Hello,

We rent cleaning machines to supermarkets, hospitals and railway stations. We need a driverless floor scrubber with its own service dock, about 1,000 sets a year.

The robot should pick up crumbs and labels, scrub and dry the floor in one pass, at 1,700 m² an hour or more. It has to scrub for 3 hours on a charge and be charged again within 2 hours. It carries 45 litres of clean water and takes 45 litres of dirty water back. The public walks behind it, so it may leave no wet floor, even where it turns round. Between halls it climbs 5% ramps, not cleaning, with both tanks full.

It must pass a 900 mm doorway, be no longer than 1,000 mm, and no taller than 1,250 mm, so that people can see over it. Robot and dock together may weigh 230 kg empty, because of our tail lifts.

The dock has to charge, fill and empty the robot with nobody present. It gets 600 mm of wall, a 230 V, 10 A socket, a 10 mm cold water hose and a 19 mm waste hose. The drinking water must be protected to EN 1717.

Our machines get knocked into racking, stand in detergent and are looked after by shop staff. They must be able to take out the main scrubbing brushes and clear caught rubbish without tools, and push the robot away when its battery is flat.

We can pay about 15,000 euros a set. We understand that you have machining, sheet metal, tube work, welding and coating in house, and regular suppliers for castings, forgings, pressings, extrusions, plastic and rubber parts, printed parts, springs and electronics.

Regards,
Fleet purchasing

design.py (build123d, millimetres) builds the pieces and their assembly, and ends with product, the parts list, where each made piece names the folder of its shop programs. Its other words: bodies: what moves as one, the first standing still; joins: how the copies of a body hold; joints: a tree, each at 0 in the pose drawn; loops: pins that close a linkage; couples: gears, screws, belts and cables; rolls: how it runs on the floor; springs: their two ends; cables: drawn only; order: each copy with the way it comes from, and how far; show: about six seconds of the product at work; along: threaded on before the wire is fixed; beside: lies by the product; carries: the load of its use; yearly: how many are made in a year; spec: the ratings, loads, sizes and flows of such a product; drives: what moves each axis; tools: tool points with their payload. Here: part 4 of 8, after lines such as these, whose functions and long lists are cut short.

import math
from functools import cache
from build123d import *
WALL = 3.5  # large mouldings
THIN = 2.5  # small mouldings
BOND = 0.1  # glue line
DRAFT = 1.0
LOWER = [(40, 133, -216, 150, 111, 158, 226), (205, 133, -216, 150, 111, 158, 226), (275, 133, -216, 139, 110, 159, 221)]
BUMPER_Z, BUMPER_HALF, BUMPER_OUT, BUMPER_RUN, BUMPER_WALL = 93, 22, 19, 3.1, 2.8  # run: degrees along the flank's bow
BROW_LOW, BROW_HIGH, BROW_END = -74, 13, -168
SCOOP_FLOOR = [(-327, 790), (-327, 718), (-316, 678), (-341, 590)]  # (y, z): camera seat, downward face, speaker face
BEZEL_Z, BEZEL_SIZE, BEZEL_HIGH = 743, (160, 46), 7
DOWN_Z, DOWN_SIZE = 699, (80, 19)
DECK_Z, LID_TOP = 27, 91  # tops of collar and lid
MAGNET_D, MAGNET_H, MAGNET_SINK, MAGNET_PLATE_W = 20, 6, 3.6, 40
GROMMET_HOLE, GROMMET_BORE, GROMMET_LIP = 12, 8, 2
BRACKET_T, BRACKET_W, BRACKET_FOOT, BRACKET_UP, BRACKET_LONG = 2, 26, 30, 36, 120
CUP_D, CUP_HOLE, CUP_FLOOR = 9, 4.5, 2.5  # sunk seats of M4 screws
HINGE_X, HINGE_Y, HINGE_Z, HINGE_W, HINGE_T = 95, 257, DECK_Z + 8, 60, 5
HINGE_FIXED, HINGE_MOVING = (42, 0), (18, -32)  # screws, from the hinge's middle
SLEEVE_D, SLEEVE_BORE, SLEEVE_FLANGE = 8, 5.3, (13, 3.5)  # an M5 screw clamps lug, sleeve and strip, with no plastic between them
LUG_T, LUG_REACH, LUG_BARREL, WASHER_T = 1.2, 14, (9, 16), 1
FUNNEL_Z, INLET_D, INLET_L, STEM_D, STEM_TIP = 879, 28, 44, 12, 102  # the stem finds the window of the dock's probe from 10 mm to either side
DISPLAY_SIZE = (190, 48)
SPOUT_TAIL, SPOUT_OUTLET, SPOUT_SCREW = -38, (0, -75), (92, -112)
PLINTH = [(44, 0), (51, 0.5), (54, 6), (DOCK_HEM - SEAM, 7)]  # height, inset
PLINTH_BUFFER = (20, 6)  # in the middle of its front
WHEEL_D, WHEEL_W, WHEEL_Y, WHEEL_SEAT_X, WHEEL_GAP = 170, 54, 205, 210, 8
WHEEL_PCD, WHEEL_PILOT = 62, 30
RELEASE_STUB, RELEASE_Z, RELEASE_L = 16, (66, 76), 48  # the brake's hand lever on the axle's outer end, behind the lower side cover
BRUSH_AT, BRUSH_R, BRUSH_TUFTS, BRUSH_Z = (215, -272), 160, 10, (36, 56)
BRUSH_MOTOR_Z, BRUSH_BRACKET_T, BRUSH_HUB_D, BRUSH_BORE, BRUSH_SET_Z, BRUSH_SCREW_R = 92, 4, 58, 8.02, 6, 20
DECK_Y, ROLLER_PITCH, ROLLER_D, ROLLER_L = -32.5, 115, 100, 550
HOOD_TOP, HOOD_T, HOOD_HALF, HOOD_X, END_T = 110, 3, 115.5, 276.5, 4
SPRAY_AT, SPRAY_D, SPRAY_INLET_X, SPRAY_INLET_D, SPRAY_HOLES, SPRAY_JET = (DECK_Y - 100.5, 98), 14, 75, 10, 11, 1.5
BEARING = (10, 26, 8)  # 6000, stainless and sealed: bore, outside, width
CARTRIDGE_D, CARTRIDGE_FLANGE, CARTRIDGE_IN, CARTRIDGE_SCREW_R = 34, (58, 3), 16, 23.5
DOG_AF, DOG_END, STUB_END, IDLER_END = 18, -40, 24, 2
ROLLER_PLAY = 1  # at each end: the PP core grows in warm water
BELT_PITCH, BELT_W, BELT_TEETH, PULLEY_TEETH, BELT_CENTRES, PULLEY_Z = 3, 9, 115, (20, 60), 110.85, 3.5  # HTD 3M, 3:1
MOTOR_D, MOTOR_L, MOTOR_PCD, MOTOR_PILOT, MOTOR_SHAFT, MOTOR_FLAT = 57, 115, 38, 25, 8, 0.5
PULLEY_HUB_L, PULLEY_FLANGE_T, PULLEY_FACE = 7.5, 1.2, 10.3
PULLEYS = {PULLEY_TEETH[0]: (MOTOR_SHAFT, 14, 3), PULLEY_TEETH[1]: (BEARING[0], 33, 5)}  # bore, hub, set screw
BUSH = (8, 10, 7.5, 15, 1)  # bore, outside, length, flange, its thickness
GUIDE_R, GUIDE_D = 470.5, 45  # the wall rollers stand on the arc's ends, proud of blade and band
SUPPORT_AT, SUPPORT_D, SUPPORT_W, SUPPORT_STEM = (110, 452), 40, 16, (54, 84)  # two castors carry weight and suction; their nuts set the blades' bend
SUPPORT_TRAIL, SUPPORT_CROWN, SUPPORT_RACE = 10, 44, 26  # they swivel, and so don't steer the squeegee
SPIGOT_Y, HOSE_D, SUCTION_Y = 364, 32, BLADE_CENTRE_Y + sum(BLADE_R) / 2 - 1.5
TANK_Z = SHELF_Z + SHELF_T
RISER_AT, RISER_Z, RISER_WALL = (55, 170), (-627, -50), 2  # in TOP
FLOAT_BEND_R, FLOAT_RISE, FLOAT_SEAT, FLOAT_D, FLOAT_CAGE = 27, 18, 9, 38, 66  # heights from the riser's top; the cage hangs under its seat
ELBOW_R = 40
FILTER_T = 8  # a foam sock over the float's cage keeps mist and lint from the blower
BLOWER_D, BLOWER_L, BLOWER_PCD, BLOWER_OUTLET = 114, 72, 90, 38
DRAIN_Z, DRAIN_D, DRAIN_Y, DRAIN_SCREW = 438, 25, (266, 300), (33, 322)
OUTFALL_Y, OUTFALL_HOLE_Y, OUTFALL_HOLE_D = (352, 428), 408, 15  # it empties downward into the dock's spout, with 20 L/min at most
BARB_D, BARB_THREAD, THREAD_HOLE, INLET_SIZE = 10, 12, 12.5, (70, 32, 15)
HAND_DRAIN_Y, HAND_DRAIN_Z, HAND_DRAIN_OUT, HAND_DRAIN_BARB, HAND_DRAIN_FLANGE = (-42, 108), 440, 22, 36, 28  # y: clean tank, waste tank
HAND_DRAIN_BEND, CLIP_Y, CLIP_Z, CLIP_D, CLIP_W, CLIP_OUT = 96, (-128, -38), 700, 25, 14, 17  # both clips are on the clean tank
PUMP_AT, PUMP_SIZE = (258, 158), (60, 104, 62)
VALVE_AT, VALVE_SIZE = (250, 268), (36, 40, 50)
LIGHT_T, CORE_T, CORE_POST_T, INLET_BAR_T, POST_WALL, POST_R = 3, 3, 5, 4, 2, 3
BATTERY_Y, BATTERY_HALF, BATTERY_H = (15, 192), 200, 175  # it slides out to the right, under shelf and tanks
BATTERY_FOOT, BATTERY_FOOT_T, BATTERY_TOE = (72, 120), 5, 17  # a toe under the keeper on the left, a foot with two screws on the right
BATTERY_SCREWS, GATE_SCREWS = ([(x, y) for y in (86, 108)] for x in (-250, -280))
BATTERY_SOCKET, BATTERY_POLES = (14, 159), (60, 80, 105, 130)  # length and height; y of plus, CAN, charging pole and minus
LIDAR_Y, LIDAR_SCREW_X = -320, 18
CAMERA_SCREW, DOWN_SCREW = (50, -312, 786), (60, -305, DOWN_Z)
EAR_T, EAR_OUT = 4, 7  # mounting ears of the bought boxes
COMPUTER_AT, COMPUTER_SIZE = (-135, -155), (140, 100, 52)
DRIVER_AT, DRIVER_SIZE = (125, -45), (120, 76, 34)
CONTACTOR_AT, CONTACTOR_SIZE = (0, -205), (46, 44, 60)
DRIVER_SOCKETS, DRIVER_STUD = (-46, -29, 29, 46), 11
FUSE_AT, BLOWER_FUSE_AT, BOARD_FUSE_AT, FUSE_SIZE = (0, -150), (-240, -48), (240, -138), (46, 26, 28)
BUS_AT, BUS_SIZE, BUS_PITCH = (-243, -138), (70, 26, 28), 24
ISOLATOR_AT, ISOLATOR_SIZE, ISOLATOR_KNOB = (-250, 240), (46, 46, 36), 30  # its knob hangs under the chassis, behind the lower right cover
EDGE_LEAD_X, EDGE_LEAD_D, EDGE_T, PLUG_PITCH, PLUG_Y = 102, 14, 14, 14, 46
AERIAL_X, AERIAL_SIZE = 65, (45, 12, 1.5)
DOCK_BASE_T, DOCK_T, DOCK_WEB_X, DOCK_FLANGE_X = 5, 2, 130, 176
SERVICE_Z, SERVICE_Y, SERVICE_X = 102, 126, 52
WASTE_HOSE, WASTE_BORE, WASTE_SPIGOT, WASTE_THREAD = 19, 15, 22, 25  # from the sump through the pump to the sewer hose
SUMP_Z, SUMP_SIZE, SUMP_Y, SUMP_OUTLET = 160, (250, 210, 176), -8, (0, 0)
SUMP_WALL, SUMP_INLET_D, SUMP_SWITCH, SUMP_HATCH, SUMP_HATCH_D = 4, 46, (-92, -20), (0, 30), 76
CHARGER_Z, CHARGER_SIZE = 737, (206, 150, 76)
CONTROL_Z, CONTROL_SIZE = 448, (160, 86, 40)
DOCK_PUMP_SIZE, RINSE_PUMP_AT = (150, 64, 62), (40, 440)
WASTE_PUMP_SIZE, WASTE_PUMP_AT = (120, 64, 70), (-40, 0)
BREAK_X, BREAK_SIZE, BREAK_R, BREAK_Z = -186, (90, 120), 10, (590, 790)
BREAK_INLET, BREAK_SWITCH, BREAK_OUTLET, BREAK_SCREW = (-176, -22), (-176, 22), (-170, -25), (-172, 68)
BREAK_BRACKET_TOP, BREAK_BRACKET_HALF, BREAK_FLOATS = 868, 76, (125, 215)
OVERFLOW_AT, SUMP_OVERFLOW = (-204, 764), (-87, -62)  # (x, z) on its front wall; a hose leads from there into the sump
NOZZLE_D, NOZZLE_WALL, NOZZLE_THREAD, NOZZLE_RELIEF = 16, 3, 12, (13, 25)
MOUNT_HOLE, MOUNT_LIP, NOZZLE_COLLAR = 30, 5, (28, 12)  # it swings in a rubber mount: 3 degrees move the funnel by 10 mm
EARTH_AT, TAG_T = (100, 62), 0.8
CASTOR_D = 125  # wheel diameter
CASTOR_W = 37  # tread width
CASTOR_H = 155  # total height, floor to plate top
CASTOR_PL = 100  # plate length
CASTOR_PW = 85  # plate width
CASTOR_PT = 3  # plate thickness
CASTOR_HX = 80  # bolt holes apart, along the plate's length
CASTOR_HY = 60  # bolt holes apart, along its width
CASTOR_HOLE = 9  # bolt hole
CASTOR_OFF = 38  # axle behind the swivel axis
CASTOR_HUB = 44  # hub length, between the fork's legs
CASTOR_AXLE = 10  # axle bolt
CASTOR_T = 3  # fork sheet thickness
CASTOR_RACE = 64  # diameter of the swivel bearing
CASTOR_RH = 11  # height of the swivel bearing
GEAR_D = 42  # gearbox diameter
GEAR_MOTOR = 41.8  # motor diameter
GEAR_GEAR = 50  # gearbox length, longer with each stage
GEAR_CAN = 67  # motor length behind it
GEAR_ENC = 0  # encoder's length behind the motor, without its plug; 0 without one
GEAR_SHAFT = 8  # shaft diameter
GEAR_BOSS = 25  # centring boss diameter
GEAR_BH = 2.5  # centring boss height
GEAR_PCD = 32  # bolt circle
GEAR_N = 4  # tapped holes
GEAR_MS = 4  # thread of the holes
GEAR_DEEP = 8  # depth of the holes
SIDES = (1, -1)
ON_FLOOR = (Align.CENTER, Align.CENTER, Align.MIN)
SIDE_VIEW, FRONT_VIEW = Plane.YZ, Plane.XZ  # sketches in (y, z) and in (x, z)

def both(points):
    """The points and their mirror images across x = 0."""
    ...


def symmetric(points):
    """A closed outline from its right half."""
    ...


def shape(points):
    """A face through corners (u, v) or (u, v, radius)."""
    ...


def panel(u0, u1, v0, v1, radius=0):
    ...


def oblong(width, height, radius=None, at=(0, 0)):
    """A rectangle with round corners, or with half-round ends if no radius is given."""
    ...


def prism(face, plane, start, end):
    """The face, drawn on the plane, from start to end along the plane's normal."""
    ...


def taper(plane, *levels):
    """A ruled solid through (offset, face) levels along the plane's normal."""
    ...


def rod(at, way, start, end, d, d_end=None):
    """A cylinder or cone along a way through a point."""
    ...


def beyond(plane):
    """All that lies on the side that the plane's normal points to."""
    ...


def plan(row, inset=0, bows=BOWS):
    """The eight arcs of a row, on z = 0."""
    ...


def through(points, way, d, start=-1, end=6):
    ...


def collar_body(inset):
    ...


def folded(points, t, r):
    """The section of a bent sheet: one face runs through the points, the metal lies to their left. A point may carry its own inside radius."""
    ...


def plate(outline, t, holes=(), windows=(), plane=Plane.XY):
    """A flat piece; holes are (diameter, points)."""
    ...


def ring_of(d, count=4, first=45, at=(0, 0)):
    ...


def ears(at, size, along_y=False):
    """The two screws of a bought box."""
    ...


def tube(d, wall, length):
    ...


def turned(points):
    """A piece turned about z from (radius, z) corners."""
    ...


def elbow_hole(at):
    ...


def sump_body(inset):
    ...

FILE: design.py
def make_sump():
    with BuildPart() as sump:
        add(sump_body(0))
        add(sump_body(SUMP_WALL), mode=Mode.SUBTRACT)
        add(
            [
                rod((*SUMP_OUTLET, SUMP_Z), (0, 0, 1), -1, 6, WASTE_SPIGOT),
                *(
                    rod((*at, SUMP_Z + SUMP_SIZE[2]), (0, 0, -1), -1, 6, d)
                    for at, d in ((SPOUT_OUTLET, SUMP_INLET_D), (SUMP_SWITCH, THREAD_HOLE), (SUMP_HATCH, SUMP_HATCH_D), (SUMP_OVERFLOW, WASTE_SPIGOT))
                ),
            ],
            mode=Mode.SUBTRACT,
        )
    return sump.part


def make_break_bracket():
    """The upper leg holds inlet and float switch; the break tank hangs under the window in the lower one."""
    web, (width, depth) = -DOCK_WEB_X - DOCK_T, BREAK_SIZE
    with BuildPart() as bracket:
        with BuildSketch(FRONT_VIEW):
            add(folded([(BREAK_X - width / 2 - 1, BREAK_Z[1]), (web, BREAK_Z[1]), (web, BREAK_BRACKET_TOP), (BREAK_INLET[0] - 15, BREAK_BRACKET_TOP)], LIGHT_T, LIGHT_T))
        extrude(amount=BREAK_BRACKET_HALF, both=True)
        with BuildSketch(Plane.XY.offset(BREAK_Z[1])):
            add(oblong(width - 16, depth - 8, BREAK_R, (BREAK_X, 0)))
            with Locations(break_screws()):
                Circle(2)  # M4
        extrude(amount=LIGHT_T, mode=Mode.SUBTRACT)
        add(through([(*at, BREAK_BRACKET_TOP) for at in (BREAK_INLET, BREAK_SWITCH)], (0, 0, -1), THREAD_HOLE), mode=Mode.SUBTRACT)
    return bracket.part


def break_screws():
    return [(BREAK_SCREW[0], s * BREAK_SCREW[1]) for s in SIDES]


def break_body(inset):
    def level(z):
        shrink = inset + (BREAK_Z[1] - z) * math.tan(math.radians(DRAFT))
        return z, oblong(BREAK_SIZE[0] - 2 * shrink, BREAK_SIZE[1] - 2 * shrink, BREAK_R - shrink, (BREAK_X, 0))

    return taper(Plane.XY, level(BREAK_Z[0] + inset), level(BREAK_Z[1] + inset))


def overflow_place():
    """On the break tank's front wall; an elbow there points down."""
    (x, z), lean = OVERFLOW_AT, math.tan(math.radians(DRAFT))
    return Location(Plane((x, (BREAK_Z[1] - z) * lean - BREAK_SIZE[1] / 2, z), x_dir=(0, -lean, 1), z_dir=(0, -1, -lean)))


def break_moulding():
    with BuildPart() as tank:
        add(break_body(0))
        with BuildSketch(Plane.XY.offset(BREAK_Z[1])):
            add(oblong(36, 2 * BREAK_BRACKET_HALF, 6, (BREAK_SCREW[0], 0)))
            with Locations(break_screws()):
                Circle(CUP_HOLE / 2, mode=Mode.SUBTRACT)
        extrude(amount=-THIN)
        add([break_body(THIN), rod((*BREAK_OUTLET, BREAK_Z[0]), (0, 0, 1), 0, THIN, BARB_THREAD)], mode=Mode.SUBTRACT)
    return tank.part


def make_break_tank():
    with BuildPart() as tank:
        add(break_moulding())
        add(elbow_hole(overflow_place()), mode=Mode.SUBTRACT)
    return tank.part


# ================================================================ bought parts
def socketed(profile, top, key):
    """A screw with a hexagon socket in its top."""
    with BuildPart() as screw:
        add(turned(profile))
        with BuildSketch(Plane.XY.offset(top)):
            RegularPolygon(key / 2, 6, major_radius=False)
        extrude(amount=-0.6 * key, mode=Mode.SUBTRACT)
    return screw.part


def shank(d, length):
    return [(0, -length), (0.4 * d, -length), (d / 2, 0.1 * d - length), (d / 2, 0)]


def cap_screw(d, length):
    head, key = {3: (5.5, 2.5), 4: (7, 3), 5: (8.5, 4), 6: (10, 5), 8: (13, 6)}[d]
    return socketed([*shank(d, length), (head / 2, 0), (head / 2, 0.9 * d), (head / 2 - 0.1 * d, d), (0, d)], d, key)


def button_screw(d, length):
    return socketed(
        [*shank(d, length), (0.95 * d, 0), (0.95 * d, 0.1 * d), (0.8 * d, 0.33 * d), (0.4 * d, 0.55 * d), (0, 0.55 * d)], 0.55 * d, 0.6 * d
    )


def shoulder_screw(d, length, thread, reach):
    head, high = {5: (9, 4), 6: (10, 4.5), 8: (13, 5.5)}[d]
    return socketed(
        [*shank(thread, reach), (d / 2, 0), (d / 2, length), (head / 2, length), (head / 2, length + high), (0, length + high)], length + high, d / 2
    )


def make_thumb_screw():
    return turned([*shank(4, 8), (4, 0), (4, 6), (7.6, 6), (8, 6.4), (8, 9.1), (7.6, 9.5), (0, 9.5)])


def make_earth_tag():
    with BuildPart() as tag:
        add(plate(oblong(8, 14, None, (0, -3)), TAG_T, [(4.3, [(0, 0)])]))
        add(rod((0, -6, 2.2), (0, -1, 0), 0, 10, 4.4))
    return tag.part


def make_cable_lug():
    """Its ring lies on z = 0, its barrel stands toward +x."""
    with BuildPart() as lug:
        add(plate(oblong(LUG_REACH + 11, 11, None, (LUG_REACH / 2, 0)), LUG_T, [(SLEEVE_BORE, [(0, 0)])]))
        add(rod((LUG_REACH, 0, LUG_T), (0, 0, 1), 0, LUG_BARREL[1], LUG_BARREL[0]))
    return lug.part


def make_magnet():
    """Its pole face is z = 0."""
    return turned([(4.2, 0), (MAGNET_D / 2, 0), (MAGNET_D / 2, MAGNET_H, 1), (CUP_HOLE / 2, MAGNET_H), (CUP_HOLE / 2, MAGNET_SINK), (4.2, MAGNET_SINK)])


def o_ring(bore, cord):
    with BuildPart() as ring:
        Torus((bore + cord) / 2, cord / 2)
    return ring.part


def make_nozzle_mount():
    """The sheet's face is z = 0."""
    bore, hole = NOZZLE_D / 2 - 0.1, MOUNT_HOLE / 2
    return turned([
        (bore, MOUNT_LIP), (bore, -DOCK_T - MOUNT_LIP), (hole - 1, -DOCK_T - MOUNT_LIP), (hole + 1.5, -DOCK_T - 1), (hole + 1.5, -DOCK_T), (hole, -DOCK_T),
        (hole, 0), (hole + 4, 0), (hole + 4, MOUNT_LIP, 2),
    ])


def make_plinth_buffer():
    d, high = PLINTH_BUFFER
    return turned([(0, 0), (d / 2, 0), (0.42 * d, -high), (0, -high)])


def make_sump_plug():
    r = SUMP_HATCH_D / 2
    return turned([(0, 3), (r + 5, 3, 1), (r + 5, 0), (r + 0.3, 0), (r + 0.3, -6), (r - 1, -9), (r - 4, -9), (r - 4, 0), (0, 0)])


def set_screw(d):
    return socketed([*shank(d, 8), (0, 0)], 0, d / 2)


def make_nozzle_collar():
    """DIN 705; its set screw lies along x."""
    d, length = NOZZLE_COLLAR
    with BuildPart() as collar:
        add(tube(d, (d - NOZZLE_D) / 2, length))
        add(rod((0, 0, length / 2), (1, 0, 0), 0, d, 6), mode=Mode.SUBTRACT)
    return collar.part


def tapping_screw(length):
    with BuildPart() as screw:
        add(turned([(0, -length), (0.4, -length), (2.1, 3.4 - length), (2.1, 0), (4, 0), (4, 2), (2.6, 3.5), (0, 3.5)]))
        with Locations((0, 0, 3.5)):
            Box(4, 0.9, 3.6, mode=Mode.SUBTRACT)
            Box(0.9, 4, 3.6, mode=Mode.SUBTRACT)
    return screw.part


def nut(d, flats, high, collar=0):
    with BuildPart() as part:
        with BuildSketch():
            RegularPolygon(flats / 2, 6, major_radius=False)
        extrude(amount=high)
        if collar:
            Cylinder(0.46 * flats, high + collar, align=ON_FLOOR)
        Cylinder(d / 2, 3 * high, mode=Mode.SUBTRACT)
    return part.part


def make_clinch_nut():
    return turned([(2, -0.9), (2.7, -0.9), (2.7, 0), (3.95, 0), (3.95, 2), (2, 2)])


def standoff(d, flats, length, stud):
    """Male and female; the hexagon stands on z = 0."""
    with BuildPart() as part:
        with BuildSketch():
            RegularPolygon(flats / 2, 6, major_radius=False)
        extrude(amount=length)
        add(rod((0, 0, 0), (0, 0, -1), 0, stud, d))
        add(rod((0, 0, length), (0, 0, -1), 0, min(length - 1.5, 10), d), mode=Mode.SUBTRACT)
    return part.part


def grommet(d, wall, t):
    """For a hole d in sheet t; its flange lies on z = 0."""
    hole = d / 2
    return turned([
        (hole - wall, GROMMET_LIP), (hole - wall, -t - GROMMET_LIP), (hole - 0.5, -t - GROMMET_LIP), (hole + 0.7, -t - 0.5), (hole + 0.7, -t),
        (hole, -t), (hole, 0), (hole + 1.5, 0), (hole + 1.5, GROMMET_LIP),
    ])


def make_grommet():
    return grommet(GROMMET_HOLE, (GROMMET_HOLE - GROMMET_BORE) / 2, BRACKET_T)


def make_bush():
    bore, outside, length, flange, t = BUSH
    return turned([
        (bore / 2 + 0.03, 0), (flange / 2, 0), (flange / 2, t), (outside / 2, t), (outside / 2, length - 0.5), (outside / 2 - 0.3, length),
        (bore / 2 + 0.03, length),
    ])


def make_bearing_inner():
    return turned([(BEARING[0] / 2, 0, 0.3), (7.55, 0), (7.55, BEARING[2]), (BEARING[0] / 2, BEARING[2], 0.3)])


def make_bearing_outer():
    r, w = BEARING[1] / 2, BEARING[2]
    return turned([(7.6, 0.3), (10.4, 0.3), (10.4, 0), (r, 0, 0.3), (r, w, 0.3), (10.4, w), (10.4, w - 0.3), (7.6, w - 0.3)])


def make_hub_stator():
    """Flange, axle, brake and winding of the hub motor; the flange's face is z = 0."""
    with BuildPart() as stator:
        add(turned([(0, -14), (6, -14), (6, -7), (WHEEL_PILOT / 2, -7), (WHEEL_PILOT / 2, 0), (41, 0), (41, 13), (56, 13), (56, 52), (0, 52)]))
        add(rod((0, 0, 0), (0, 0, 1), 52, RELEASE_Z[0] - 0.1, RELEASE_STUB))
        add(rod((0, 0, 0), (0, 0, 1), RELEASE_Z[0] - 0.1, RELEASE_Z[1], RELEASE_STUB / 2))
        add(rod((0, 0, 0), (0, 0, 1), RELEASE_Z[1] - 2, RELEASE_Z[1], RELEASE_STUB - 4))
        add(through(ring_of(WHEEL_PCD), (0, 0, 1), 8, 0, 14), mode=Mode.SUBTRACT)
    return stator.part


def make_hub_rotor():
    low, high, bore = WHEEL_GAP + 1, WHEEL_GAP + WHEEL_W - 1, RELEASE_STUB / 2 + 0.1
    with BuildPart() as rotor:
        add(turned([
            (41.1, low), (68, low), (68, high), (60, high), (56, high - 3), (24, high - 3), (20, high), (bore, high), (bore, 52.1), (56.1, 52.1),
            (56.1, 12.9), (41.1, 12.9),
        ]))
        with Locations([(x, y, high) for x, y in ring_of(128, 8)]):  # sunk screws of the side cover
            Hole(2.5, 2)
    return rotor.part


def make_brake_lever():
    """A quarter turn cams the brake open, and the lever stays there; it stands upright while the brake is in use."""
    low, high = RELEASE_Z
    with BuildPart() as lever:
        with BuildSketch(Plane.XY.offset(low)):
            Circle(RELEASE_STUB / 2 + 3)
            add(oblong(12, RELEASE_L + 6, None, (0, RELEASE_L / 2 - 3)))
            Circle(RELEASE_STUB / 4 + 0.05, mode=Mode.SUBTRACT)
        extrude(amount=high - low)
        add(rod((0, 0, high - 2.1), (0, 0, 1), 0, 3, RELEASE_STUB - 3.8), mode=Mode.SUBTRACT)
    return lever.part


def make_tyre():
    return turned([(68, WHEEL_GAP), (WHEEL_D / 2, WHEEL_GAP, 9), (WHEEL_D / 2, WHEEL_GAP + WHEEL_W, 9), (68, WHEEL_GAP + WHEEL_W)])


def make_side_brush():
    """Its top lies on z = 0."""
    high = BRUSH_Z[1] - BRUSH_Z[0]
    root, tip = Vector(26, 0, 7 - high), Vector(BRUSH_R, 0, 2 - BRUSH_Z[1])
    with BuildPart() as brush:
        add(turned([(0, 0), (29, 0), (29, -5), (33, -8), (33, 3 - high), (30, -high), (0, -high)]))
        with PolarLocations(0, BRUSH_TUFTS, 18):
            add(rod(root, tip - root, 0, (tip - root).length, 4, 3.4))
        with Locations([(x, y, -high) for x, y in ring_of(2 * BRUSH_SCREW_R, 2, 90)]):
            Cylinder(2.75, high, align=ON_FLOOR, mode=Mode.SUBTRACT)
            Cylinder(5, high - 6, align=ON_FLOOR, mode=Mode.SUBTRACT)
    return brush.part


def make_roller():
    """Eighteen rows of bristles on a core whose hexagon sockets slide on the stub shafts."""
    rows = [
        (r * math.cos(math.radians(20 * k + a)), r * math.sin(math.radians(20 * k + a)))
        for k in range(18)
        for r, a in ((27, -5), (ROLLER_D / 2 - 0.2, -6), (ROLLER_D / 2 - 0.2, 6), (27, 5))
    ]
    face = HOOD_X + 1.5 * END_T
    with BuildPart() as roller:
        with BuildSketch():
            add(shape(rows))
        extrude(amount=ROLLER_L / 2, both=True)
        for side in SIDES:
            with BuildSketch(Plane.XY.offset(side * (face - CARTRIDGE_IN - 1.5))):
                Circle(CARTRIDGE_D / 2 + 2)
            extrude(amount=side * 20, mode=Mode.SUBTRACT)
            with BuildSketch(Plane.XY.offset(side * (face + DOG_END - ROLLER_PLAY))):
                RegularPolygon(DOG_AF / 2, 6, major_radius=False)
            extrude(amount=side * 30, mode=Mode.SUBTRACT)
    return roller.part


def make_roller_motor():
    """Its face is z = 0."""
    r = MOTOR_D / 2
    with BuildPart() as motor:
        add(turned([
            (4.05, 2), (MOTOR_PILOT / 2, 2), (MOTOR_PILOT / 2, 0), (r, 0), (r, -12), (r - 0.6, -12), (r - 0.6, 18 - MOTOR_L), (r, 18 - MOTOR_L),
            (r, -MOTOR_L, 3), (0, -MOTOR_L), (0, 14.9 - MOTOR_L), (14.3, 14.9 - MOTOR_L), (14.3, -13.9), (4.05, -13.9),
        ]))
        add(through(ring_of(MOTOR_PCD), (0, 0, -1), 4, 0, 7), mode=Mode.SUBTRACT)
    return motor.part


def make_roller_rotor():
    """The shaft's flat lies on +x."""
    r, tip = MOTOR_SHAFT / 2, END_T + STUB_END
    with BuildPart() as rotor:
        add(turned([(0, tip), (r - 0.4, tip), (r, tip - 0.4), (r, -14), (14, -14), (14, 15 - MOTOR_L), (0, 15 - MOTOR_L)]))
        add(prism(panel(r - MOTOR_FLAT, r, -r, r), Plane.XY, END_T + PULLEY_Z, tip), mode=Mode.SUBTRACT)
    return rotor.part


def pitch_radius(teeth):
    return teeth * BELT_PITCH / (2 * math.pi)


def pulley(teeth):
    """With the holes for its two set screws; a groove lies on +x."""
    bore, hub, screw = PULLEYS[teeth]
    r = pitch_radius(teeth) - 0.38
    grooves = [
        ((r - deep) * math.cos(a), (r - deep) * math.sin(a))
        for k in range(teeth)
        for deep, a in ((deep, 2 * math.pi * k / teeth + u / r) for u, deep in ((-1.15, 0), (-0.75, 1.28), (0.75, 1.28), (1.15, 0)))
    ]
    with BuildPart() as wheel:
        Cylinder(hub / 2, PULLEY_HUB_L, align=ON_FLOOR)
        with Locations((0, 0, PULLEY_HUB_L), (0, 0, PULLEY_HUB_L + PULLEY_FLANGE_T + PULLEY_FACE)):
            Cylinder(r + 2.3, PULLEY_FLANGE_T, align=ON_FLOOR)
        with BuildSketch(Plane.XY.offset(PULLEY_HUB_L + PULLEY_FLANGE_T)):
            add(shape(grooves))
        extrude(amount=PULLEY_FACE)
        Cylinder(bore / 2, 60, mode=Mode.SUBTRACT)
        add([rod((0, 0, PULLEY_HUB_L / 2), way, bore / 2 - 1, hub, screw) for way in ((1, 0, 0), (0, 1, 0))], mode=Mode.SUBTRACT)
    return wheel.part


def pulley_screws(teeth, flat=0):
    bore, hub, screw = PULLEYS[teeth]
    with BuildPart() as screws:
        add([rod((0, 0, PULLEY_HUB_L / 2), way, bore / 2 - deep, hub / 2 - 0.3, screw) for way, deep in (((1, 0, 0), flat), ((0, 1, 0), 0))])
    return screws.part


def belt_point(s, out):
    """The point s along the belt and out from its pitch line, and its angle on the pulley; the small pulley is the origin, the large one lies on +x."""
    r1, r2 = map(pitch_radius, PULLEY_TEETH)
    a = math.asin((r1 - r2) / BELT_CENTRES)
    run, wrap = BELT_CENTRES * math.cos(a), r2 * (math.pi - 2 * a)
    turn = math.pi / 2 - a - min(max(s - run, 0), wrap) / r2 - max(s - 2 * run - wrap, 0) / r1
    large, ahead = run <= s < 2 * run + wrap, s if s < run else s - run - wrap if run + wrap <= s < 2 * run + wrap else 0
    r = (r2 if large else r1) + out
    return large * BELT_CENTRES + r * math.cos(turn) + ahead * math.sin(turn), r * math.sin(turn) - ahead * math.cos(turn), math.degrees(turn)


def make_belt():
    r1, r2 = (pitch_radius(n) + 0.8 for n in PULLEY_TEETH)
    a = math.asin((r1 - r2) / BELT_CENTRES)
    top1, top2 = (r1 * math.sin(a), r1 * math.cos(a)), (BELT_CENTRES + r2 * math.sin(a), r2 * math.cos(a))
    teeth = [
        belt_point((k + 0.5) * BELT_PITCH + u, -0.38 - deep)[:2]
        for k in range(BELT_TEETH)
        for u, deep in ((-1.05, 0), (-0.5, 1.1), (0.5, 1.1), (1.05, 0))
    ]
    with BuildPart() as belt:
        with BuildLine() as back:
            Line(top1, top2)
            ThreePointArc(top2, (BELT_CENTRES + r2, 0), (top2[0], -top2[1]))
            Line((top2[0], -top2[1]), (top1[0], -top1[1]))
            ThreePointArc((top1[0], -top1[1]), (-r1, 0), top1)
        extrude(Face(back.wire(), [Wire.make_polygon(teeth)]), amount=BELT_W, dir=(0, 0, 1))
    return belt.part


def make_star_knob():
    with BuildPart() as knob:
        add(turned([*shank(8, 20), (9, 0), (9, 12), (19, 14), (20, 22), (16, 25), (0, 25)]))
        with Locations([(x, y, 12) for x, y in ring_of(46, 7)]):
            Cylinder(6, 14, align=ON_FLOOR, mode=Mode.SUBTRACT)
    return knob.part


def make_guide_wheel():
    return turned([(3.05, 0.3), (6, 0.3), (6, 9), (GUIDE_D / 2, 9, 2), (GUIDE_D / 2, 28, 2), (6, 28), (6, 29.7), (3.05, 29.7)])


def make_support_stem():
    """On the floor's z = 0: the threaded stem, its hexagon and the inner race."""
    low, high = SUPPORT_STEM
    with BuildPart() as stem:
        add(turned([(0, SUPPORT_CROWN - 1), (8, SUPPORT_CROWN - 1), (8, SUPPORT_CROWN + 1), (6, SUPPORT_CROWN + 1), (6, low - 4), (4, low - 4), (4, high), (0, high)]))
        with BuildSketch(Plane.XY.offset(low)):
            RegularPolygon(6.5, 6, major_radius=False)
        extrude(amount=-4)
    return stem.part


def make_support_fork():
    """It swivels about z, with its axle along x."""
    half, axle, race = SUPPORT_W / 2 + 0.3, SUPPORT_D / 2, SUPPORT_RACE / 2
    with BuildPart() as fork:
        with BuildSketch(SIDE_VIEW):
            add(shape([(SUPPORT_TRAIL - 8, axle - 7, 5), (SUPPORT_TRAIL + 8, axle - 7, 5), (race, SUPPORT_CROWN), (-race, SUPPORT_CROWN)]))
        extrude(amount=half + 2, both=True)
        Box(2 * half, 60, SUPPORT_CROWN - 2, align=ON_FLOOR, mode=Mode.SUBTRACT)
        add([rod((0, 0, SUPPORT_CROWN), (0, 0, 1), -2, 5.5, SUPPORT_RACE), rod((0, SUPPORT_TRAIL, axle), (1, 0, 0), -half - 4, half + 4, 6)])
        add([rod((0, 0, SUPPORT_CROWN), (0, 0, 1), -2, 1.05, 16.1), rod((0, 0, SUPPORT_CROWN), (0, 0, 1), 0, 6, 12.1)], mode=Mode.SUBTRACT)
    return fork.part


def make_support_wheel():
    half = SUPPORT_W / 2
    return turned([(3.05, -half), (SUPPORT_D / 2, -half, 4), (SUPPORT_D / 2, half, 4), (3.05, half)])


def boxed(size, along_y=False, fins=0, barbs=(), sockets=(), ear_t=EAR_T):
    """A bought unit on z = 0 with two screw ears; barbs and keyed sockets stand on its top."""
    width, depth, high = size
    with BuildPart() as box:
        with BuildSketch():
            RectangleRounded(width, depth, 4)
        extrude(amount=high)
        with BuildSketch():
            add(oblong(14, depth + 4 * EAR_OUT, 3) if along_y else oblong(width + 4 * EAR_OUT, 14, 3))
            with Locations(ears((0, 0), size, along_y)):
                Circle(CUP_HOLE / 2, mode=Mode.SUBTRACT)
        extrude(amount=ear_t)
        if fins:
            with Locations((0, 8, high)):
                with GridLocations((width - 16) / fins, 0, fins, 1):
                    Box((width - 16) / fins / 2, depth - 26, 12, mode=Mode.SUBTRACT)
        for x, y in barbs:
            add(rod((x, y, high), (0, 0, 1), 0, 16, BARB_D, BARB_D - 2))
            add(rod((x, y, high), (0, 0, 1), -5, 16, 5), mode=Mode.SUBTRACT)
        for x in sockets:
            with Locations((x, 9 - depth / 2, high)):
                Box(14, 10, 6, align=ON_FLOOR)
                Box(11, 7, 6, align=ON_FLOOR, mode=Mode.SUBTRACT)
    return box.part


def make_computer():
    return boxed(COMPUTER_SIZE, fins=12, sockets=range(-54, 55, 18))


def make_motor_driver():
    with BuildPart() as driver:
        add(boxed(DRIVER_SIZE, fins=10, sockets=DRIVER_SOCKETS))
        add(through(both([(DRIVER_STUD, 9 - DRIVER_SIZE[1] / 2, DRIVER_SIZE[2])]), (0, 0, 1), 6, 0, 10))
    return driver.part


def studded(size, studs=(-13, 13)):
    with BuildPart() as unit:
        add(boxed(size))
        add(through([(x, 0, size[2]) for x in studs], (0, 0, 1), 8, 0, 10))
    return unit.part


def make_bus_bar():
    return studded(BUS_SIZE, (-BUS_PITCH, 0, BUS_PITCH))


def make_isolator():
    with BuildPart() as body:
        add(studded(ISOLATOR_SIZE))
        add(turned([(0, 0), (5.05, 0), (5.05, 8), (7.1, 8), (7.1, 12), (0, 12)]), mode=Mode.SUBTRACT)
    return body.part


def make_isolator_knob():
    with BuildPart() as knob:
        add(turned([(0, 11.9), (7, 11.9), (7, 8.05), (5, 8.05), (5, -0.1), (ISOLATOR_KNOB / 2, -0.1), (ISOLATOR_KNOB / 2, -28, 3), (0, -28)]))
        with Locations(both([(14, 0, -28)])):
            Box(20, 40, 15, align=ON_FLOOR, mode=Mode.SUBTRACT)
    return knob.part


def make_contactor():
    return studded(CONTACTOR_SIZE)


def make_fuse():
    return studded(FUSE_SIZE)


def make_pump():
    """A diaphragm head with its strainer, and the motor behind it."""
    width, depth, high = PUMP_SIZE
    with BuildPart() as pump:
        add(boxed(PUMP_SIZE, True, barbs=[(-16, 16 - depth / 2), (16, 16 - depth / 2)]))
        add(
            prism(
                panel(-width, width, 12, high + 1), FRONT_VIEW, -depth / 2, depth / 2 - 40
            ).cut(rod((0, 0, high / 2), (0, 1, 0), -depth, depth, high - 12)),
            mode=Mode.SUBTRACT,
        )
    return pump.part


def make_water_valve():
    return boxed(VALVE_SIZE, True, barbs=[(0, -11), (0, 11)])


def make_charger():
    return boxed(CHARGER_SIZE, fins=14, sockets=(-80, -40, 40, 80))


def make_dock_controller():
    return boxed(CONTROL_SIZE, sockets=range(-60, 61, 24))


def make_dock_pump():
    width, depth, high = DOCK_PUMP_SIZE
    with BuildPart() as pump:
        add(boxed(DOCK_PUMP_SIZE, barbs=[(width / 2 - 20, -18), (width / 2 - 20, 18)]))
        add(
            prism(
                panel(-depth, depth, 12, high + 1), SIDE_VIEW, -width / 2, width / 2 - 50
            ).cut(rod((0, 0, high / 2), (1, 0, 0), -width, width, high - 8)),
            mode=Mode.SUBTRACT,
        )
    return pump.part


def make_waste_pump():
    """The inlet stands under the sump's outlet, and the outlet points to the service plate."""
    width, depth, high = WASTE_PUMP_SIZE
    head = (SUMP_OUTLET[0] - WASTE_PUMP_AT[0], 0, SERVICE_Z - PLINTH[0][0])
    ports = [((0, 0, 1), high - head[2], 18), ((0, 1, 0), depth / 2, 22)]
    with BuildPart() as pump:
        add(boxed(WASTE_PUMP_SIZE))
        motor = rod((0, 0, high / 2), (1, 0, 0), -width, width, depth - 6)
        add(prism(panel(-depth, depth, 12, high + 1), SIDE_VIEW, -width / 2, width / 2 - 40).cut(motor), mode=Mode.SUBTRACT)
        add([rod(head, way, start, start + length, WASTE_HOSE, WASTE_HOSE - 1.5) for way, start, length in ports])
        add([rod(head, way, -WASTE_BORE / 2 - 1, start + length, WASTE_BORE) for way, start, length in ports], mode=Mode.SUBTRACT)
    return pump.part


def make_battery():
    """In the robot's frame, on z = 0. Its right end carries the handle and one keyed socket for all leads."""
    (y0, y1), toe, end, (length, z) = BATTERY_FOOT, BATTERY_HALF + BATTERY_TOE, BATTERY_SCREWS[0][0] - 9, BATTERY_SOCKET
    with BuildPart() as battery:
        with BuildSketch():
            add(panel(-BATTERY_HALF, BATTERY_HALF, *BATTERY_Y, 6))
        extrude(amount=BATTERY_H)
        with BuildSketch():
            add(shape([(end, y0, 4), (toe - 7, y0), (toe, y0 + 5), (toe, y1 - 5), (toe - 7, y1), (end, y1, 4)]))
            with Locations(BATTERY_SCREWS):
                Circle(3.3, mode=Mode.SUBTRACT)
        extrude(amount=BATTERY_FOOT_T)
        with BuildSketch(Plane.XY.offset(BATTERY_H / 2)):
            add(oblong(72, 120, 14, (-BATTERY_HALF, sum(BATTERY_Y) / 2)))
            add(oblong(56, 104, 6, (-BATTERY_HALF, sum(BATTERY_Y) / 2)), mode=Mode.SUBTRACT)
        extrude(amount=7, both=True)
        with BuildSketch(SIDE_VIEW.offset(-BATTERY_HALF)):
            add(panel(BATTERY_POLES[0] - 13, BATTERY_POLES[-1] + 13, z - 12, z + 12, 4))
        extrude(amount=-length)
    return battery.part


def make_blower():
    """Its inlet points to +z, its outlet to -y."""
    r = BLOWER_D / 2
    with BuildPart() as blower:
        add(turned([
            (HOSE_D / 2 - 2, -20), (HOSE_D / 2 - 2, 21), (HOSE_D / 2, 21), (HOSE_D / 2, 0), (r, 0, 3), (r, -58, 6), (36, -58), (36, -BLOWER_L, 3),
            (0, -BLOWER_L), (0, -20),
        ]))
        add(rod((-BLOWER_OUTLET, 0, -BLOWER_OUTLET), (0, -1, 0), 0, 112, 34))
        add(
            [rod((-BLOWER_OUTLET, 0, -BLOWER_OUTLET), (0, -1, 0), 40, 112, 30), *through(ring_of(BLOWER_PCD), (0, 0, -1), 4, 0, 8)],
            mode=Mode.SUBTRACT,
        )
    return blower.part


def make_elbow():
    """Its sockets open to +z over the origin and to -x."""
    with BuildPart() as elbow:
        with BuildLine(FRONT_VIEW) as path:
            Line((0, 16), (0, 0))
            RadiusArc((0, 0), (-ELBOW_R, -ELBOW_R), ELBOW_R)
            Line((-ELBOW_R, -ELBOW_R), (-ELBOW_R - 16, -ELBOW_R))
        with BuildSketch(Plane.XY.offset(16)):
            Circle(HOSE_D / 2 + 3)
            Circle(0.94 * HOSE_D / 2, mode=Mode.SUBTRACT)
        sweep(path=path.line)
    return elbow.part


def make_return_bend():
    """It stands on the basket's shoulder, z = 0, and turns the jet down onto the basket's floor."""
    across = -2 * FLOAT_BEND_R
    with BuildPart() as bend:
        with BuildLine(SIDE_VIEW) as path:
            Line((0, 0), (0, FLOAT_RISE))
            ThreePointArc((0, FLOAT_RISE), (across / 2, FLOAT_RISE + FLOAT_BEND_R), (across, FLOAT_RISE))
            Line((across, FLOAT_RISE), (across, 0))
        with BuildSketch():
            Circle(HOSE_D / 2 + 2)
            Circle(0.94 * HOSE_D / 2, mode=Mode.SUBTRACT)
        sweep(path=path.line)
    return bend.part


def make_float_valve():
    """A return bend on the riser's top, z = 0. Its mouth faces down, over a ball in a screen: the rising water lifts the ball onto the seat."""
    r, bore, across, floor = HOSE_D / 2, HOSE_D / 2 - RISER_WALL, -2 * FLOAT_BEND_R, FLOAT_SEAT - FLOAT_CAGE
    inside = FLOAT_D / 2 + 1
    with BuildPart() as cage:
        with BuildSketch(Plane.XY.offset(FLOAT_RISE)):
            Circle(r)
            Circle(bore, mode=Mode.SUBTRACT)
        revolve(axis=Axis((0, -FLOAT_BEND_R, FLOAT_RISE), (1, 0, 0)), revolution_arc=180)
        add(turned([(r - 0.1, -18), (r + 3, -18), (r + 3, 3), (r, 3), (r, FLOAT_RISE), (bore, FLOAT_RISE), (bore, 0), (r - 0.1, 0)]))
        with Locations((0, across, 0)):
            add(turned([
                (8, floor), (8, floor - 3), (inside + 3, floor - 3), (inside + 3, FLOAT_SEAT + 3), (r, FLOAT_SEAT + 3), (r, FLOAT_RISE), (bore, FLOAT_RISE),
                (bore, FLOAT_SEAT), (inside, FLOAT_SEAT), (inside, floor),
            ]))
        with Locations((0, across, FLOAT_SEAT - 4)):
            with PolarLocations(inside + 2, 12):
                Box(8, 6, FLOAT_CAGE - 10, align=(Align.CENTER, Align.CENTER, Align.MAX), mode=Mode.SUBTRACT)
    return cage.part


def float_ends():
    """Heights of the ball's centre: lying in the screen's floor, and shutting the seat."""
    r = FLOAT_D / 2
    return FLOAT_SEAT - FLOAT_CAGE + math.sqrt(r**2 - 8**2), FLOAT_SEAT - math.sqrt(r**2 - (HOSE_D / 2 - RISER_WALL) ** 2)


def make_float_ball():
    with BuildPart() as ball:
        Sphere(FLOAT_D / 2)
    return ball.part


def make_air_filter():
    """A sock about the cage's axis, drawn a little tighter than the cage."""
    r, floor = FLOAT_D / 2 + 3.5, FLOAT_SEAT - FLOAT_CAGE - 3
    return turned([(0, floor), (0, floor - FILTER_T), (r + FILTER_T, floor - FILTER_T, 4), (r + FILTER_T, FLOAT_SEAT + 2), (r, FLOAT_SEAT + 2), (r, floor)])


def make_drain_valve():
    """A ball valve under its actuator; it stands on z = 0, in the robot's frame."""
    axis, y = (0, 0, DRAIN_Z - TANK_Z), DRAIN_SCREW[1]
    with BuildPart() as valve:
        with Locations((0, y, 0)):
            add(boxed((2 * (DRAIN_SCREW[0] - EAR_OUT), 52, 50)))
            with Locations((0, 0, 50)):
                Box(48, 60, 50, align=ON_FLOOR)
        add(rod(axis, (0, 1, 0), DRAIN_Y[1] - 14, OUTFALL_Y[0] + 14, DRAIN_D + 8))
        for ends, d in ((DRAIN_Y, DRAIN_D - 0.2), (OUTFALL_Y, DRAIN_D - 0.2), ((DRAIN_Y[0], OUTFALL_Y[1]), DRAIN_D - 5)):
            add(rod(axis, (0, 1, 0), *ends, d), mode=Mode.SUBTRACT)
    return valve.part


def hose_barb(bulkhead=False, hose=BARB_D, bore=6, thread=BARB_THREAD, grip=16):
    with BuildPart() as barb:
        with BuildSketch():
            RegularPolygon(thread / 2 + 2.5, 6, major_radius=False)
        extrude(amount=5)
        add([rod((0, 0, 0), (0, 0, -1), 0, 9, thread), rod((0, 0, 5), (0, 0, 1), 0, grip, hose, hose - 2)])
        if bulkhead:
            add(rod((0, 0, -9), (0, 0, -1), 0, grip, hose, hose - 2))
        Cylinder(bore / 2, 80, mode=Mode.SUBTRACT)
    return barb.part

def make_spray_inlet():
    """A hose tail that is welded into the spray bar."""
    r = SPRAY_INLET_D / 2
    barbs = [p for z in (18, 24, 30) for p in ((r - 0.4, z), (r, z))]
    return turned([(r - 1.5, 0), (r, 0), (r, 12), *barbs, (r - 0.8, 35), (r - 1.5, 35)])


def tank_tail(hose=BARB_D, bore=6, spigot=BARB_THREAD, grip=16):
    """Its flange is spin-welded to the tank's wall, z = 0."""
    return turned([
        (bore / 2, -4), (spigot / 2, -4), (spigot / 2, 0), (spigot / 2 + 6, 0), (spigot / 2 + 6, 5), (hose / 2, 5), (hose / 2 - 1, 5 + grip),
        (bore / 2, 5 + grip),
    ])


def make_drain_elbow():
    """Its flange is welded to the tank's wall, z = 0; its barb points to -x."""
    r, flange, knee = WASTE_SPIGOT / 2, HAND_DRAIN_FLANGE / 2, (0, 0, HAND_DRAIN_OUT)
    with BuildPart() as elbow:
        add(turned([(0, -4), (r, -4), (r, 0), (flange, 0), (flange, 5), (r, 5), (r, HAND_DRAIN_OUT + r + 1, 2), (0, HAND_DRAIN_OUT + r + 1)]))
        add(rod(knee, (-1, 0, 0), 0, HAND_DRAIN_BARB, WASTE_HOSE, WASTE_HOSE - 1.5))
        add([rod(knee, (0, 0, -1), -r + 2, HAND_DRAIN_OUT + 4, WASTE_BORE + 1), rod(knee, (-1, 0, 0), 0, HAND_DRAIN_BARB, WASTE_BORE)], mode=Mode.SUBTRACT)
    return elbow.part


def make_hose_clip():
    """Its foot is welded to the tank's wall, z = 0."""
    with BuildPart() as clip:
        with BuildSketch(FRONT_VIEW):
            add(panel(-CLIP_D / 2, CLIP_D / 2, 0, CLIP_OUT))
            with Locations((0, CLIP_OUT)):
                Circle(CLIP_D / 2 + 2.5)
                Circle(CLIP_D / 2, mode=Mode.SUBTRACT)
            add(panel(-0.4 * CLIP_D, 0.4 * CLIP_D, CLIP_OUT, 2 * CLIP_D), mode=Mode.SUBTRACT)
        extrude(amount=CLIP_W / 2, both=True)
    return clip.part


def make_drain_plug():
    """The hose's end: a barb, a shank for the clip, and the cap."""
    r, half, hose = CLIP_D / 2, CLIP_W / 2, WASTE_HOSE / 2
    return turned([
        (WASTE_BORE / 2, -half - 24), (hose - 0.75, -half - 24), (hose, -half - 2), (r, -half - 2), (r, half), (r + 3, half), (r + 3, half + 18, 2),
        (0, half + 18), (0, half + 14), (WASTE_BORE / 2, half + 14),
    ])


def level_switch(depths):
    """Floats on a stem; its sealing washer lies under the roof, z = 0."""
    floats = [p for z in depths for p in ((3.5, 8 - z), (9.5, 8 - z), (9.5, -8 - z), (3.5, -8 - z))]
    end = -12 - depths[-1]
    return turned([(0, 14), (BARB_THREAD / 2, 14), (BARB_THREAD / 2, 0), (10, 0), (10, -5), (3.5, -5), *floats, (3.5, end), (0, end)])


def make_rinse_nozzle():
    """It ends above the level at which the tank is full."""
    with BuildPart() as nozzle:
        with BuildSketch():
            RegularPolygon(8.5, 6, major_radius=False)
        extrude(amount=22)
        add([
            rod((0, 0, 0), (0, 0, -1), 0, 13, BARB_THREAD), rod((0, 0, 0), (0, 0, -1), 13, 21, 9),
            rod((0, 0, 14), (0, 1, 0), 0, 25, BARB_D, BARB_D - 2),
        ])
        add([rod((0, 0, 14), (0, 0, -1), 0, 33, 5), rod((0, 0, 14), (0, 1, 0), 0, 26, 4), rod((0, 0, -17), (1, 0, 0), -6, 6, 2)], mode=Mode.SUBTRACT)
    return nozzle.part


def make_fill_inlet():
    """Its stem enters the funnel in the dock's probe; a valve sends the water to either tank."""
    r, stem = INLET_D / 2, STEM_D / 2
    with BuildPart() as inlet:
        add(boxed(INLET_SIZE))
        add(turned([(0, 15), (r, 15), (r, INLET_L), (stem, INLET_L + 8), (stem, STEM_TIP - 6), (3.5, STEM_TIP), (0, STEM_TIP)]))
        add(through(both([(24, 0, 8)]), (0, 1, 0), BARB_D, 0, 32))
        add(rod((0, 0, 0), (0, 0, 1), 10, STEM_TIP, 6), mode=Mode.SUBTRACT)
    return inlet.part


def make_lidar():
    """It hangs from z = 0."""
    with BuildPart() as lidar:
        with BuildSketch():
            RectangleRounded(50, 48, 4)
        extrude(amount=-13)
        add(turned([(0, -13), (23, -13), (23, -20), (20, -43, 3), (0, -43)]))
        add(through(both([(LIDAR_SCREW_X, 0, 0)]), (0, 0, -1), 4, 0, 7), mode=Mode.SUBTRACT)
    return lidar.part


def make_depth_camera():
    """In the robot's frame."""
    x, y, z = CAMERA_SCREW
    with BuildPart() as camera:
        with BuildSketch(FRONT_VIEW.offset(-SCOOP_FLOOR[0][0] - WALL - 0.5)):
            add(oblong(146, 26, None, (0, BEZEL_Z)))
        extrude(amount=-26)
        with BuildSketch(FRONT_VIEW.offset(-y)):
            add(panel(-x - 8, x + 8, BEZEL_Z, z + 8, 4))
            with Locations(both([(x, z)])):
                Circle(CUP_HOLE / 2, mode=Mode.SUBTRACT)
        extrude(amount=-3)
    return camera.part


def scoop_face(k, z):
    """The inside of the scoop's k-th face, at a height; its normal points out."""
    (y0, z0), (y1, z1) = SCOOP_FLOOR[k : k + 2]
    return Plane((0, y0 + (y1 - y0) * (z - z0) / (z1 - z0) + 1.04 * WALL, z), x_dir=(1, 0, 0), z_dir=(0, z1 - z0, y0 - y1))


def make_down_camera():
    """In the robot's frame."""
    x, y, z = DOWN_SCREW
    with BuildPart() as camera:
        with BuildSketch(scoop_face(1, z).offset(-0.3)):
            RectangleRounded(DOWN_SIZE[0] + 6, DOWN_SIZE[1] + 5, 5)
        extrude(amount=-24)
        with BuildSketch(FRONT_VIEW.offset(-y)):
            add(oblong(2 * x + 14, 14, None, (0, z)))
            with Locations(both([(x, z)])):
                Circle(CUP_HOLE / 2, mode=Mode.SUBTRACT)
        extrude(amount=-3)
    return camera.part


def make_small_camera():
    """Its rim lies on z = 0."""
    with BuildPart() as camera:
        with BuildSketch():
            RectangleRounded(34, 20, 3)
        extrude(amount=-16)
        Hole(5, 2)
    return camera.part


def make_speaker():
    return turned([(0, -6), (21, -1), (22, 0), (25, 0), (25, -3), (14, -9), (14, -16), (0, -16)])


def make_aerial():
    return plate(oblong(*AERIAL_SIZE[:2], 2), AERIAL_SIZE[2])


def make_display():
    return plate(oblong(*DISPLAY_SIZE, 4), 4)


def make_led_tape():
    """In TOP."""
    with BuildPart() as tape:
        add(prism(panel(-300, 300, 15, 23), FRONT_VIEW, 4 - BROW_END, 400))
        add(collar_body(-1.7), mode=Mode.INTERSECT)
        add(collar_body(-BOND), mode=Mode.SUBTRACT)
    return tape.part


def make_contact_edge():
    with BuildPart() as edge:
        add(prism(Face(plan(LOWER[0], -EDGE_T)), Plane.XY, BUMPER_Z - 6, BUMPER_Z + 6))
        add(prism(Face(plan(LOWER[0], -BOND)), Plane.XY, 0, 200), mode=Mode.SUBTRACT)
        add(beyond(FRONT_VIEW.offset(-LOWER[0][2] + 20)), mode=Mode.INTERSECT)
    return edge.part


def make_stop_body():
    """For a 22 mm hole; the panel's face is z = 0."""
    with BuildPart() as body:
        add(turned([(0, -14), (11, -14), (11, 0), (13, 0), (13, 6), (11.5, 8), (7.05, 8), (7.05, -4), (0, -4)]))
        with Locations((0, 0, -28)):
            Box(18, 12, 28)  # two contacts that open
    return body.part


def stop_head(d, high):
    return turned([(0, 1), (7, 1), (7, 12), (0.4 * d, 12), (0.4 * d, high - 6), (d / 2, high - 5), (d / 2, high - 1, 2), (0, high)])


def make_stop_plate():
    return turned([(13.1, 0), (30, 0), (30, 0.5), (13.1, 0.5)])


def make_power_button():
    return turned([(0, 2.5), (6, 2.5), (6, 1.5), (9, 1.5), (9, 0), (8, 0), (8, -14), (6, -14), (6, -28), (0, -28)])


def make_hinge_fixed():
    """The pin is the x axis."""
    low = DECK_Z - HINGE_Z
    with BuildPart() as leaf:
        for side in SIDES:
            with BuildSketch(Plane.XY.offset(low)):
                add(panel(*sorted((side * 16, side * (HINGE_FIXED[0] + 8))), -8, 8, 2))
                with Locations((side * HINGE_FIXED[0], 0)):
                    Circle(CUP_HOLE / 2, mode=Mode.SUBTRACT)
            extrude(amount=HINGE_T)
            add(rod((0, 0, 0), (side, 0, 0), 16, 32, 14))
        add(rod((0, 0, 0), (1, 0, 0), -16, 16, 8))
    return leaf.part


def make_hinge_moving():
    with BuildPart() as leaf:
        add(rod((0, 0, 0), (1, 0, 0), -15.9, 15.9, 14.6))
        with BuildSketch(Plane.XY.offset(DECK_Z + 1 - HINGE_Z)):
            add(shape(symmetric([(HINGE_W / 2, -40, 3), (HINGE_W / 2, -14, 2), (15.9, -14), (15.9, 0)])))
            with Locations(both([HINGE_MOVING])):
                Circle(2, mode=Mode.SUBTRACT)
        extrude(amount=HINGE_T)
        add(rod((0, 0, 0), (1, 0, 0), -16, 16, 8.04), mode=Mode.SUBTRACT)
    return leaf.part


def make_gland():
    with BuildPart() as gland:
        with BuildSketch():
            RegularPolygon(9.5, 6, major_radius=False)
        extrude(amount=3.5)
        add(turned([(4.5, -8), (8, -8), (8, 0), (7.6, 0), (7.6, 5.5), (10.6, 5.5), (10.6, 20), (7.6, 25), (4.5, 25)]))
        Cylinder(4.5, 60, mode=Mode.SUBTRACT)
    return gland.part


# ================================================================ catalogue units
def make_castor_plate():
    with BuildPart() as plate:
        with Locations((0, 0, -CASTOR_PT / 2)):
            Box(CASTOR_PL, CASTOR_PW, CASTOR_PT)
        fillet(plate.edges().filter_by(Axis.Z), 2.5 * CASTOR_PT)
        with GridLocations(CASTOR_HX, CASTOR_HY, 2, 2):
            Hole(CASTOR_HOLE / 2)
        with Locations((0, 0, -CASTOR_PT)):  # upper ball race
            Cone(0.36 * CASTOR_RACE, 0.46 * CASTOR_RACE, 0.45 * CASTOR_RH, rotation=(180, 0, 0), align=(Align.CENTER, Align.CENTER, Align.MIN))
        floor = CASTOR_PT + CASTOR_RH + CASTOR_T
        with Locations((0, 0, -floor / 2 - 0.2)):  # king pin, riveted under the fork
            Cylinder(CASTOR_AXLE / 2 + 1, floor + 0.4)
        with Locations((0, 0, -floor - 0.2)):
            Cone(0.8 * CASTOR_AXLE + 1, 0.6 * CASTOR_AXLE, 0.3 * CASTOR_AXLE, rotation=(180, 0, 0), align=(Align.CENTER, Align.CENTER, Align.MIN))
        Cylinder(0.8 * CASTOR_AXLE, CASTOR_PT, mode=Mode.SUBTRACT)  # the pin's head lies sunk in the plate
    return plate.part


def make_castor_fork():
    top, axle = -CASTOR_PT - CASTOR_RH, CASTOR_D / 2 - CASTOR_H
    with BuildPart() as fork:
        with BuildSketch(Plane.YZ):  # bent sheet: a crown and two legs
            with Locations((0, top - CASTOR_H)):
                RectangleRounded(CASTOR_HUB + 2 * CASTOR_T, 2 * CASTOR_H, 2.5 * CASTOR_T)
                RectangleRounded(CASTOR_HUB, 2 * CASTOR_H - 2 * CASTOR_T, 1.5 * CASTOR_T, mode=Mode.SUBTRACT)
        extrude(amount=2 * CASTOR_D, both=True)
        with BuildSketch(Plane.XZ):  # outline from the side
            with Locations((-CASTOR_OFF, axle)):
                Circle(1.3 * CASTOR_AXLE)
            with Locations((0, top - CASTOR_RH / 2)):
                Rectangle(CASTOR_RACE, CASTOR_RH)
            make_hull()
        extrude(amount=CASTOR_D, both=True, mode=Mode.INTERSECT)
        with Locations((0, 0, top)):  # lower ball race
            Cone(CASTOR_RACE / 2, 0.46 * CASTOR_RACE, 0.5 * CASTOR_RH, align=(Align.CENTER, Align.CENTER, Align.MIN))
        with Locations((0, 0, top)):
            Cylinder(CASTOR_AXLE / 2 + 1.1, 3 * CASTOR_RH, mode=Mode.SUBTRACT)
        with Locations(Location((-CASTOR_OFF, 0, axle), (90, 0, 0))):
            Cylinder(CASTOR_AXLE / 2, CASTOR_HUB + 2 * CASTOR_T + 1.6 * CASTOR_AXLE)
        for side in (-1, 1):  # bolt head and nut
            with BuildSketch(Plane((-CASTOR_OFF, side * (CASTOR_HUB / 2 + CASTOR_T), axle), (1, 0, 0), (0, side, 0))):
                RegularPolygon(0.8 * CASTOR_AXLE, 6, major_radius=False)
            extrude(amount=0.65 * CASTOR_AXLE)
    return fork.part


def make_castor_wheel():
    with BuildPart() as wheel:
        with Locations(Location((-CASTOR_OFF, 0, CASTOR_D / 2 - CASTOR_H), (90, 0, 0))):
            Cylinder(CASTOR_D / 2, CASTOR_W)
        fillet(wheel.edges().filter_by(GeomType.CIRCLE), 0.16 * CASTOR_W)
        for side in (-1, 1):
            with Locations(Location((-CASTOR_OFF, side * CASTOR_W / 2, CASTOR_D / 2 - CASTOR_H), (90, 0, 0))):
                Cylinder(0.38 * CASTOR_D, 0.06 * CASTOR_W, mode=Mode.SUBTRACT)  # the rim lies in from the tread
                Cylinder(0.33 * CASTOR_D, 0.6 * CASTOR_W, mode=Mode.SUBTRACT)
        with Locations(Location((-CASTOR_OFF, 0, CASTOR_D / 2 - CASTOR_H), (90, 0, 0))):
            Cylinder(0.9 * CASTOR_AXLE + 2, CASTOR_HUB - 0.4)
            Cylinder(CASTOR_AXLE / 2 + 0.1, 2 * CASTOR_HUB, mode=Mode.SUBTRACT)
    return wheel.part


def make_gear_gearbox():
    with BuildPart() as box:
        with Locations((0, 0, -GEAR_GEAR / 2)):
            Cylinder(GEAR_D / 2, GEAR_GEAR)
        chamfer(box.edges(), 0.4)
        with BuildSketch(Plane.XY.offset(-GEAR_DEEP - 1), Plane.XY.offset(2 - GEAR_GEAR)):
            Circle(GEAR_D / 2)
            Circle(GEAR_D / 2 - 0.4, mode=Mode.SUBTRACT)
        extrude(amount=0.5, mode=Mode.SUBTRACT)  # joints of front cover, ring gear and motor flange
        with Locations((0, 0, GEAR_BH / 2)):
            Cylinder(GEAR_BOSS / 2, GEAR_BH)
        with PolarLocations(GEAR_PCD / 2, GEAR_N, 45):
            Cylinder(GEAR_MS / 2, 2 * GEAR_DEEP, mode=Mode.SUBTRACT)
        Cylinder(GEAR_SHAFT / 2 + 0.1, 2 * GEAR_DEEP, mode=Mode.SUBTRACT)
    return box.part


def make_gear_motor():
    end = -GEAR_GEAR - GEAR_CAN
    with BuildPart() as motor:
        with Locations((0, 0, end + GEAR_CAN / 2)):
            Cylinder(GEAR_MOTOR / 2, GEAR_CAN)
        fillet(motor.edges().group_by(Axis.Z)[0], GEAR_MOTOR * 0.03)
        with Locations((0, 0, end + GEAR_CAN * 0.45)):
            Cylinder(GEAR_MOTOR / 2 + 0.08, GEAR_CAN * 0.6)  # flux ring rolled round the can
        if GEAR_ENC:
            with Locations((0, 0, end - GEAR_ENC / 2)):
                Cylinder(GEAR_MOTOR * 0.45, GEAR_ENC)  # encoder under its cap
            with Locations((0, -GEAR_MOTOR * 0.2, end - GEAR_ENC - 2)):
                Box(15, 5, 5)  # six-way plug
            with Locations((0, -GEAR_MOTOR * 0.2, end - GEAR_ENC - 3)):
                Box(13, 3.6, 4, mode=Mode.SUBTRACT)
        else:
            with Locations((0, 0, end - 1)):
                Cylinder(GEAR_MOTOR * 0.16, 2)  # rear bearing
            with Locations((GEAR_MOTOR * 0.33, 0, end - 2.5), (-GEAR_MOTOR * 0.33, 0, end - 2.5)):
                Box(0.5, GEAR_MOTOR * 0.09, 7)  # terminals
    return motor.part
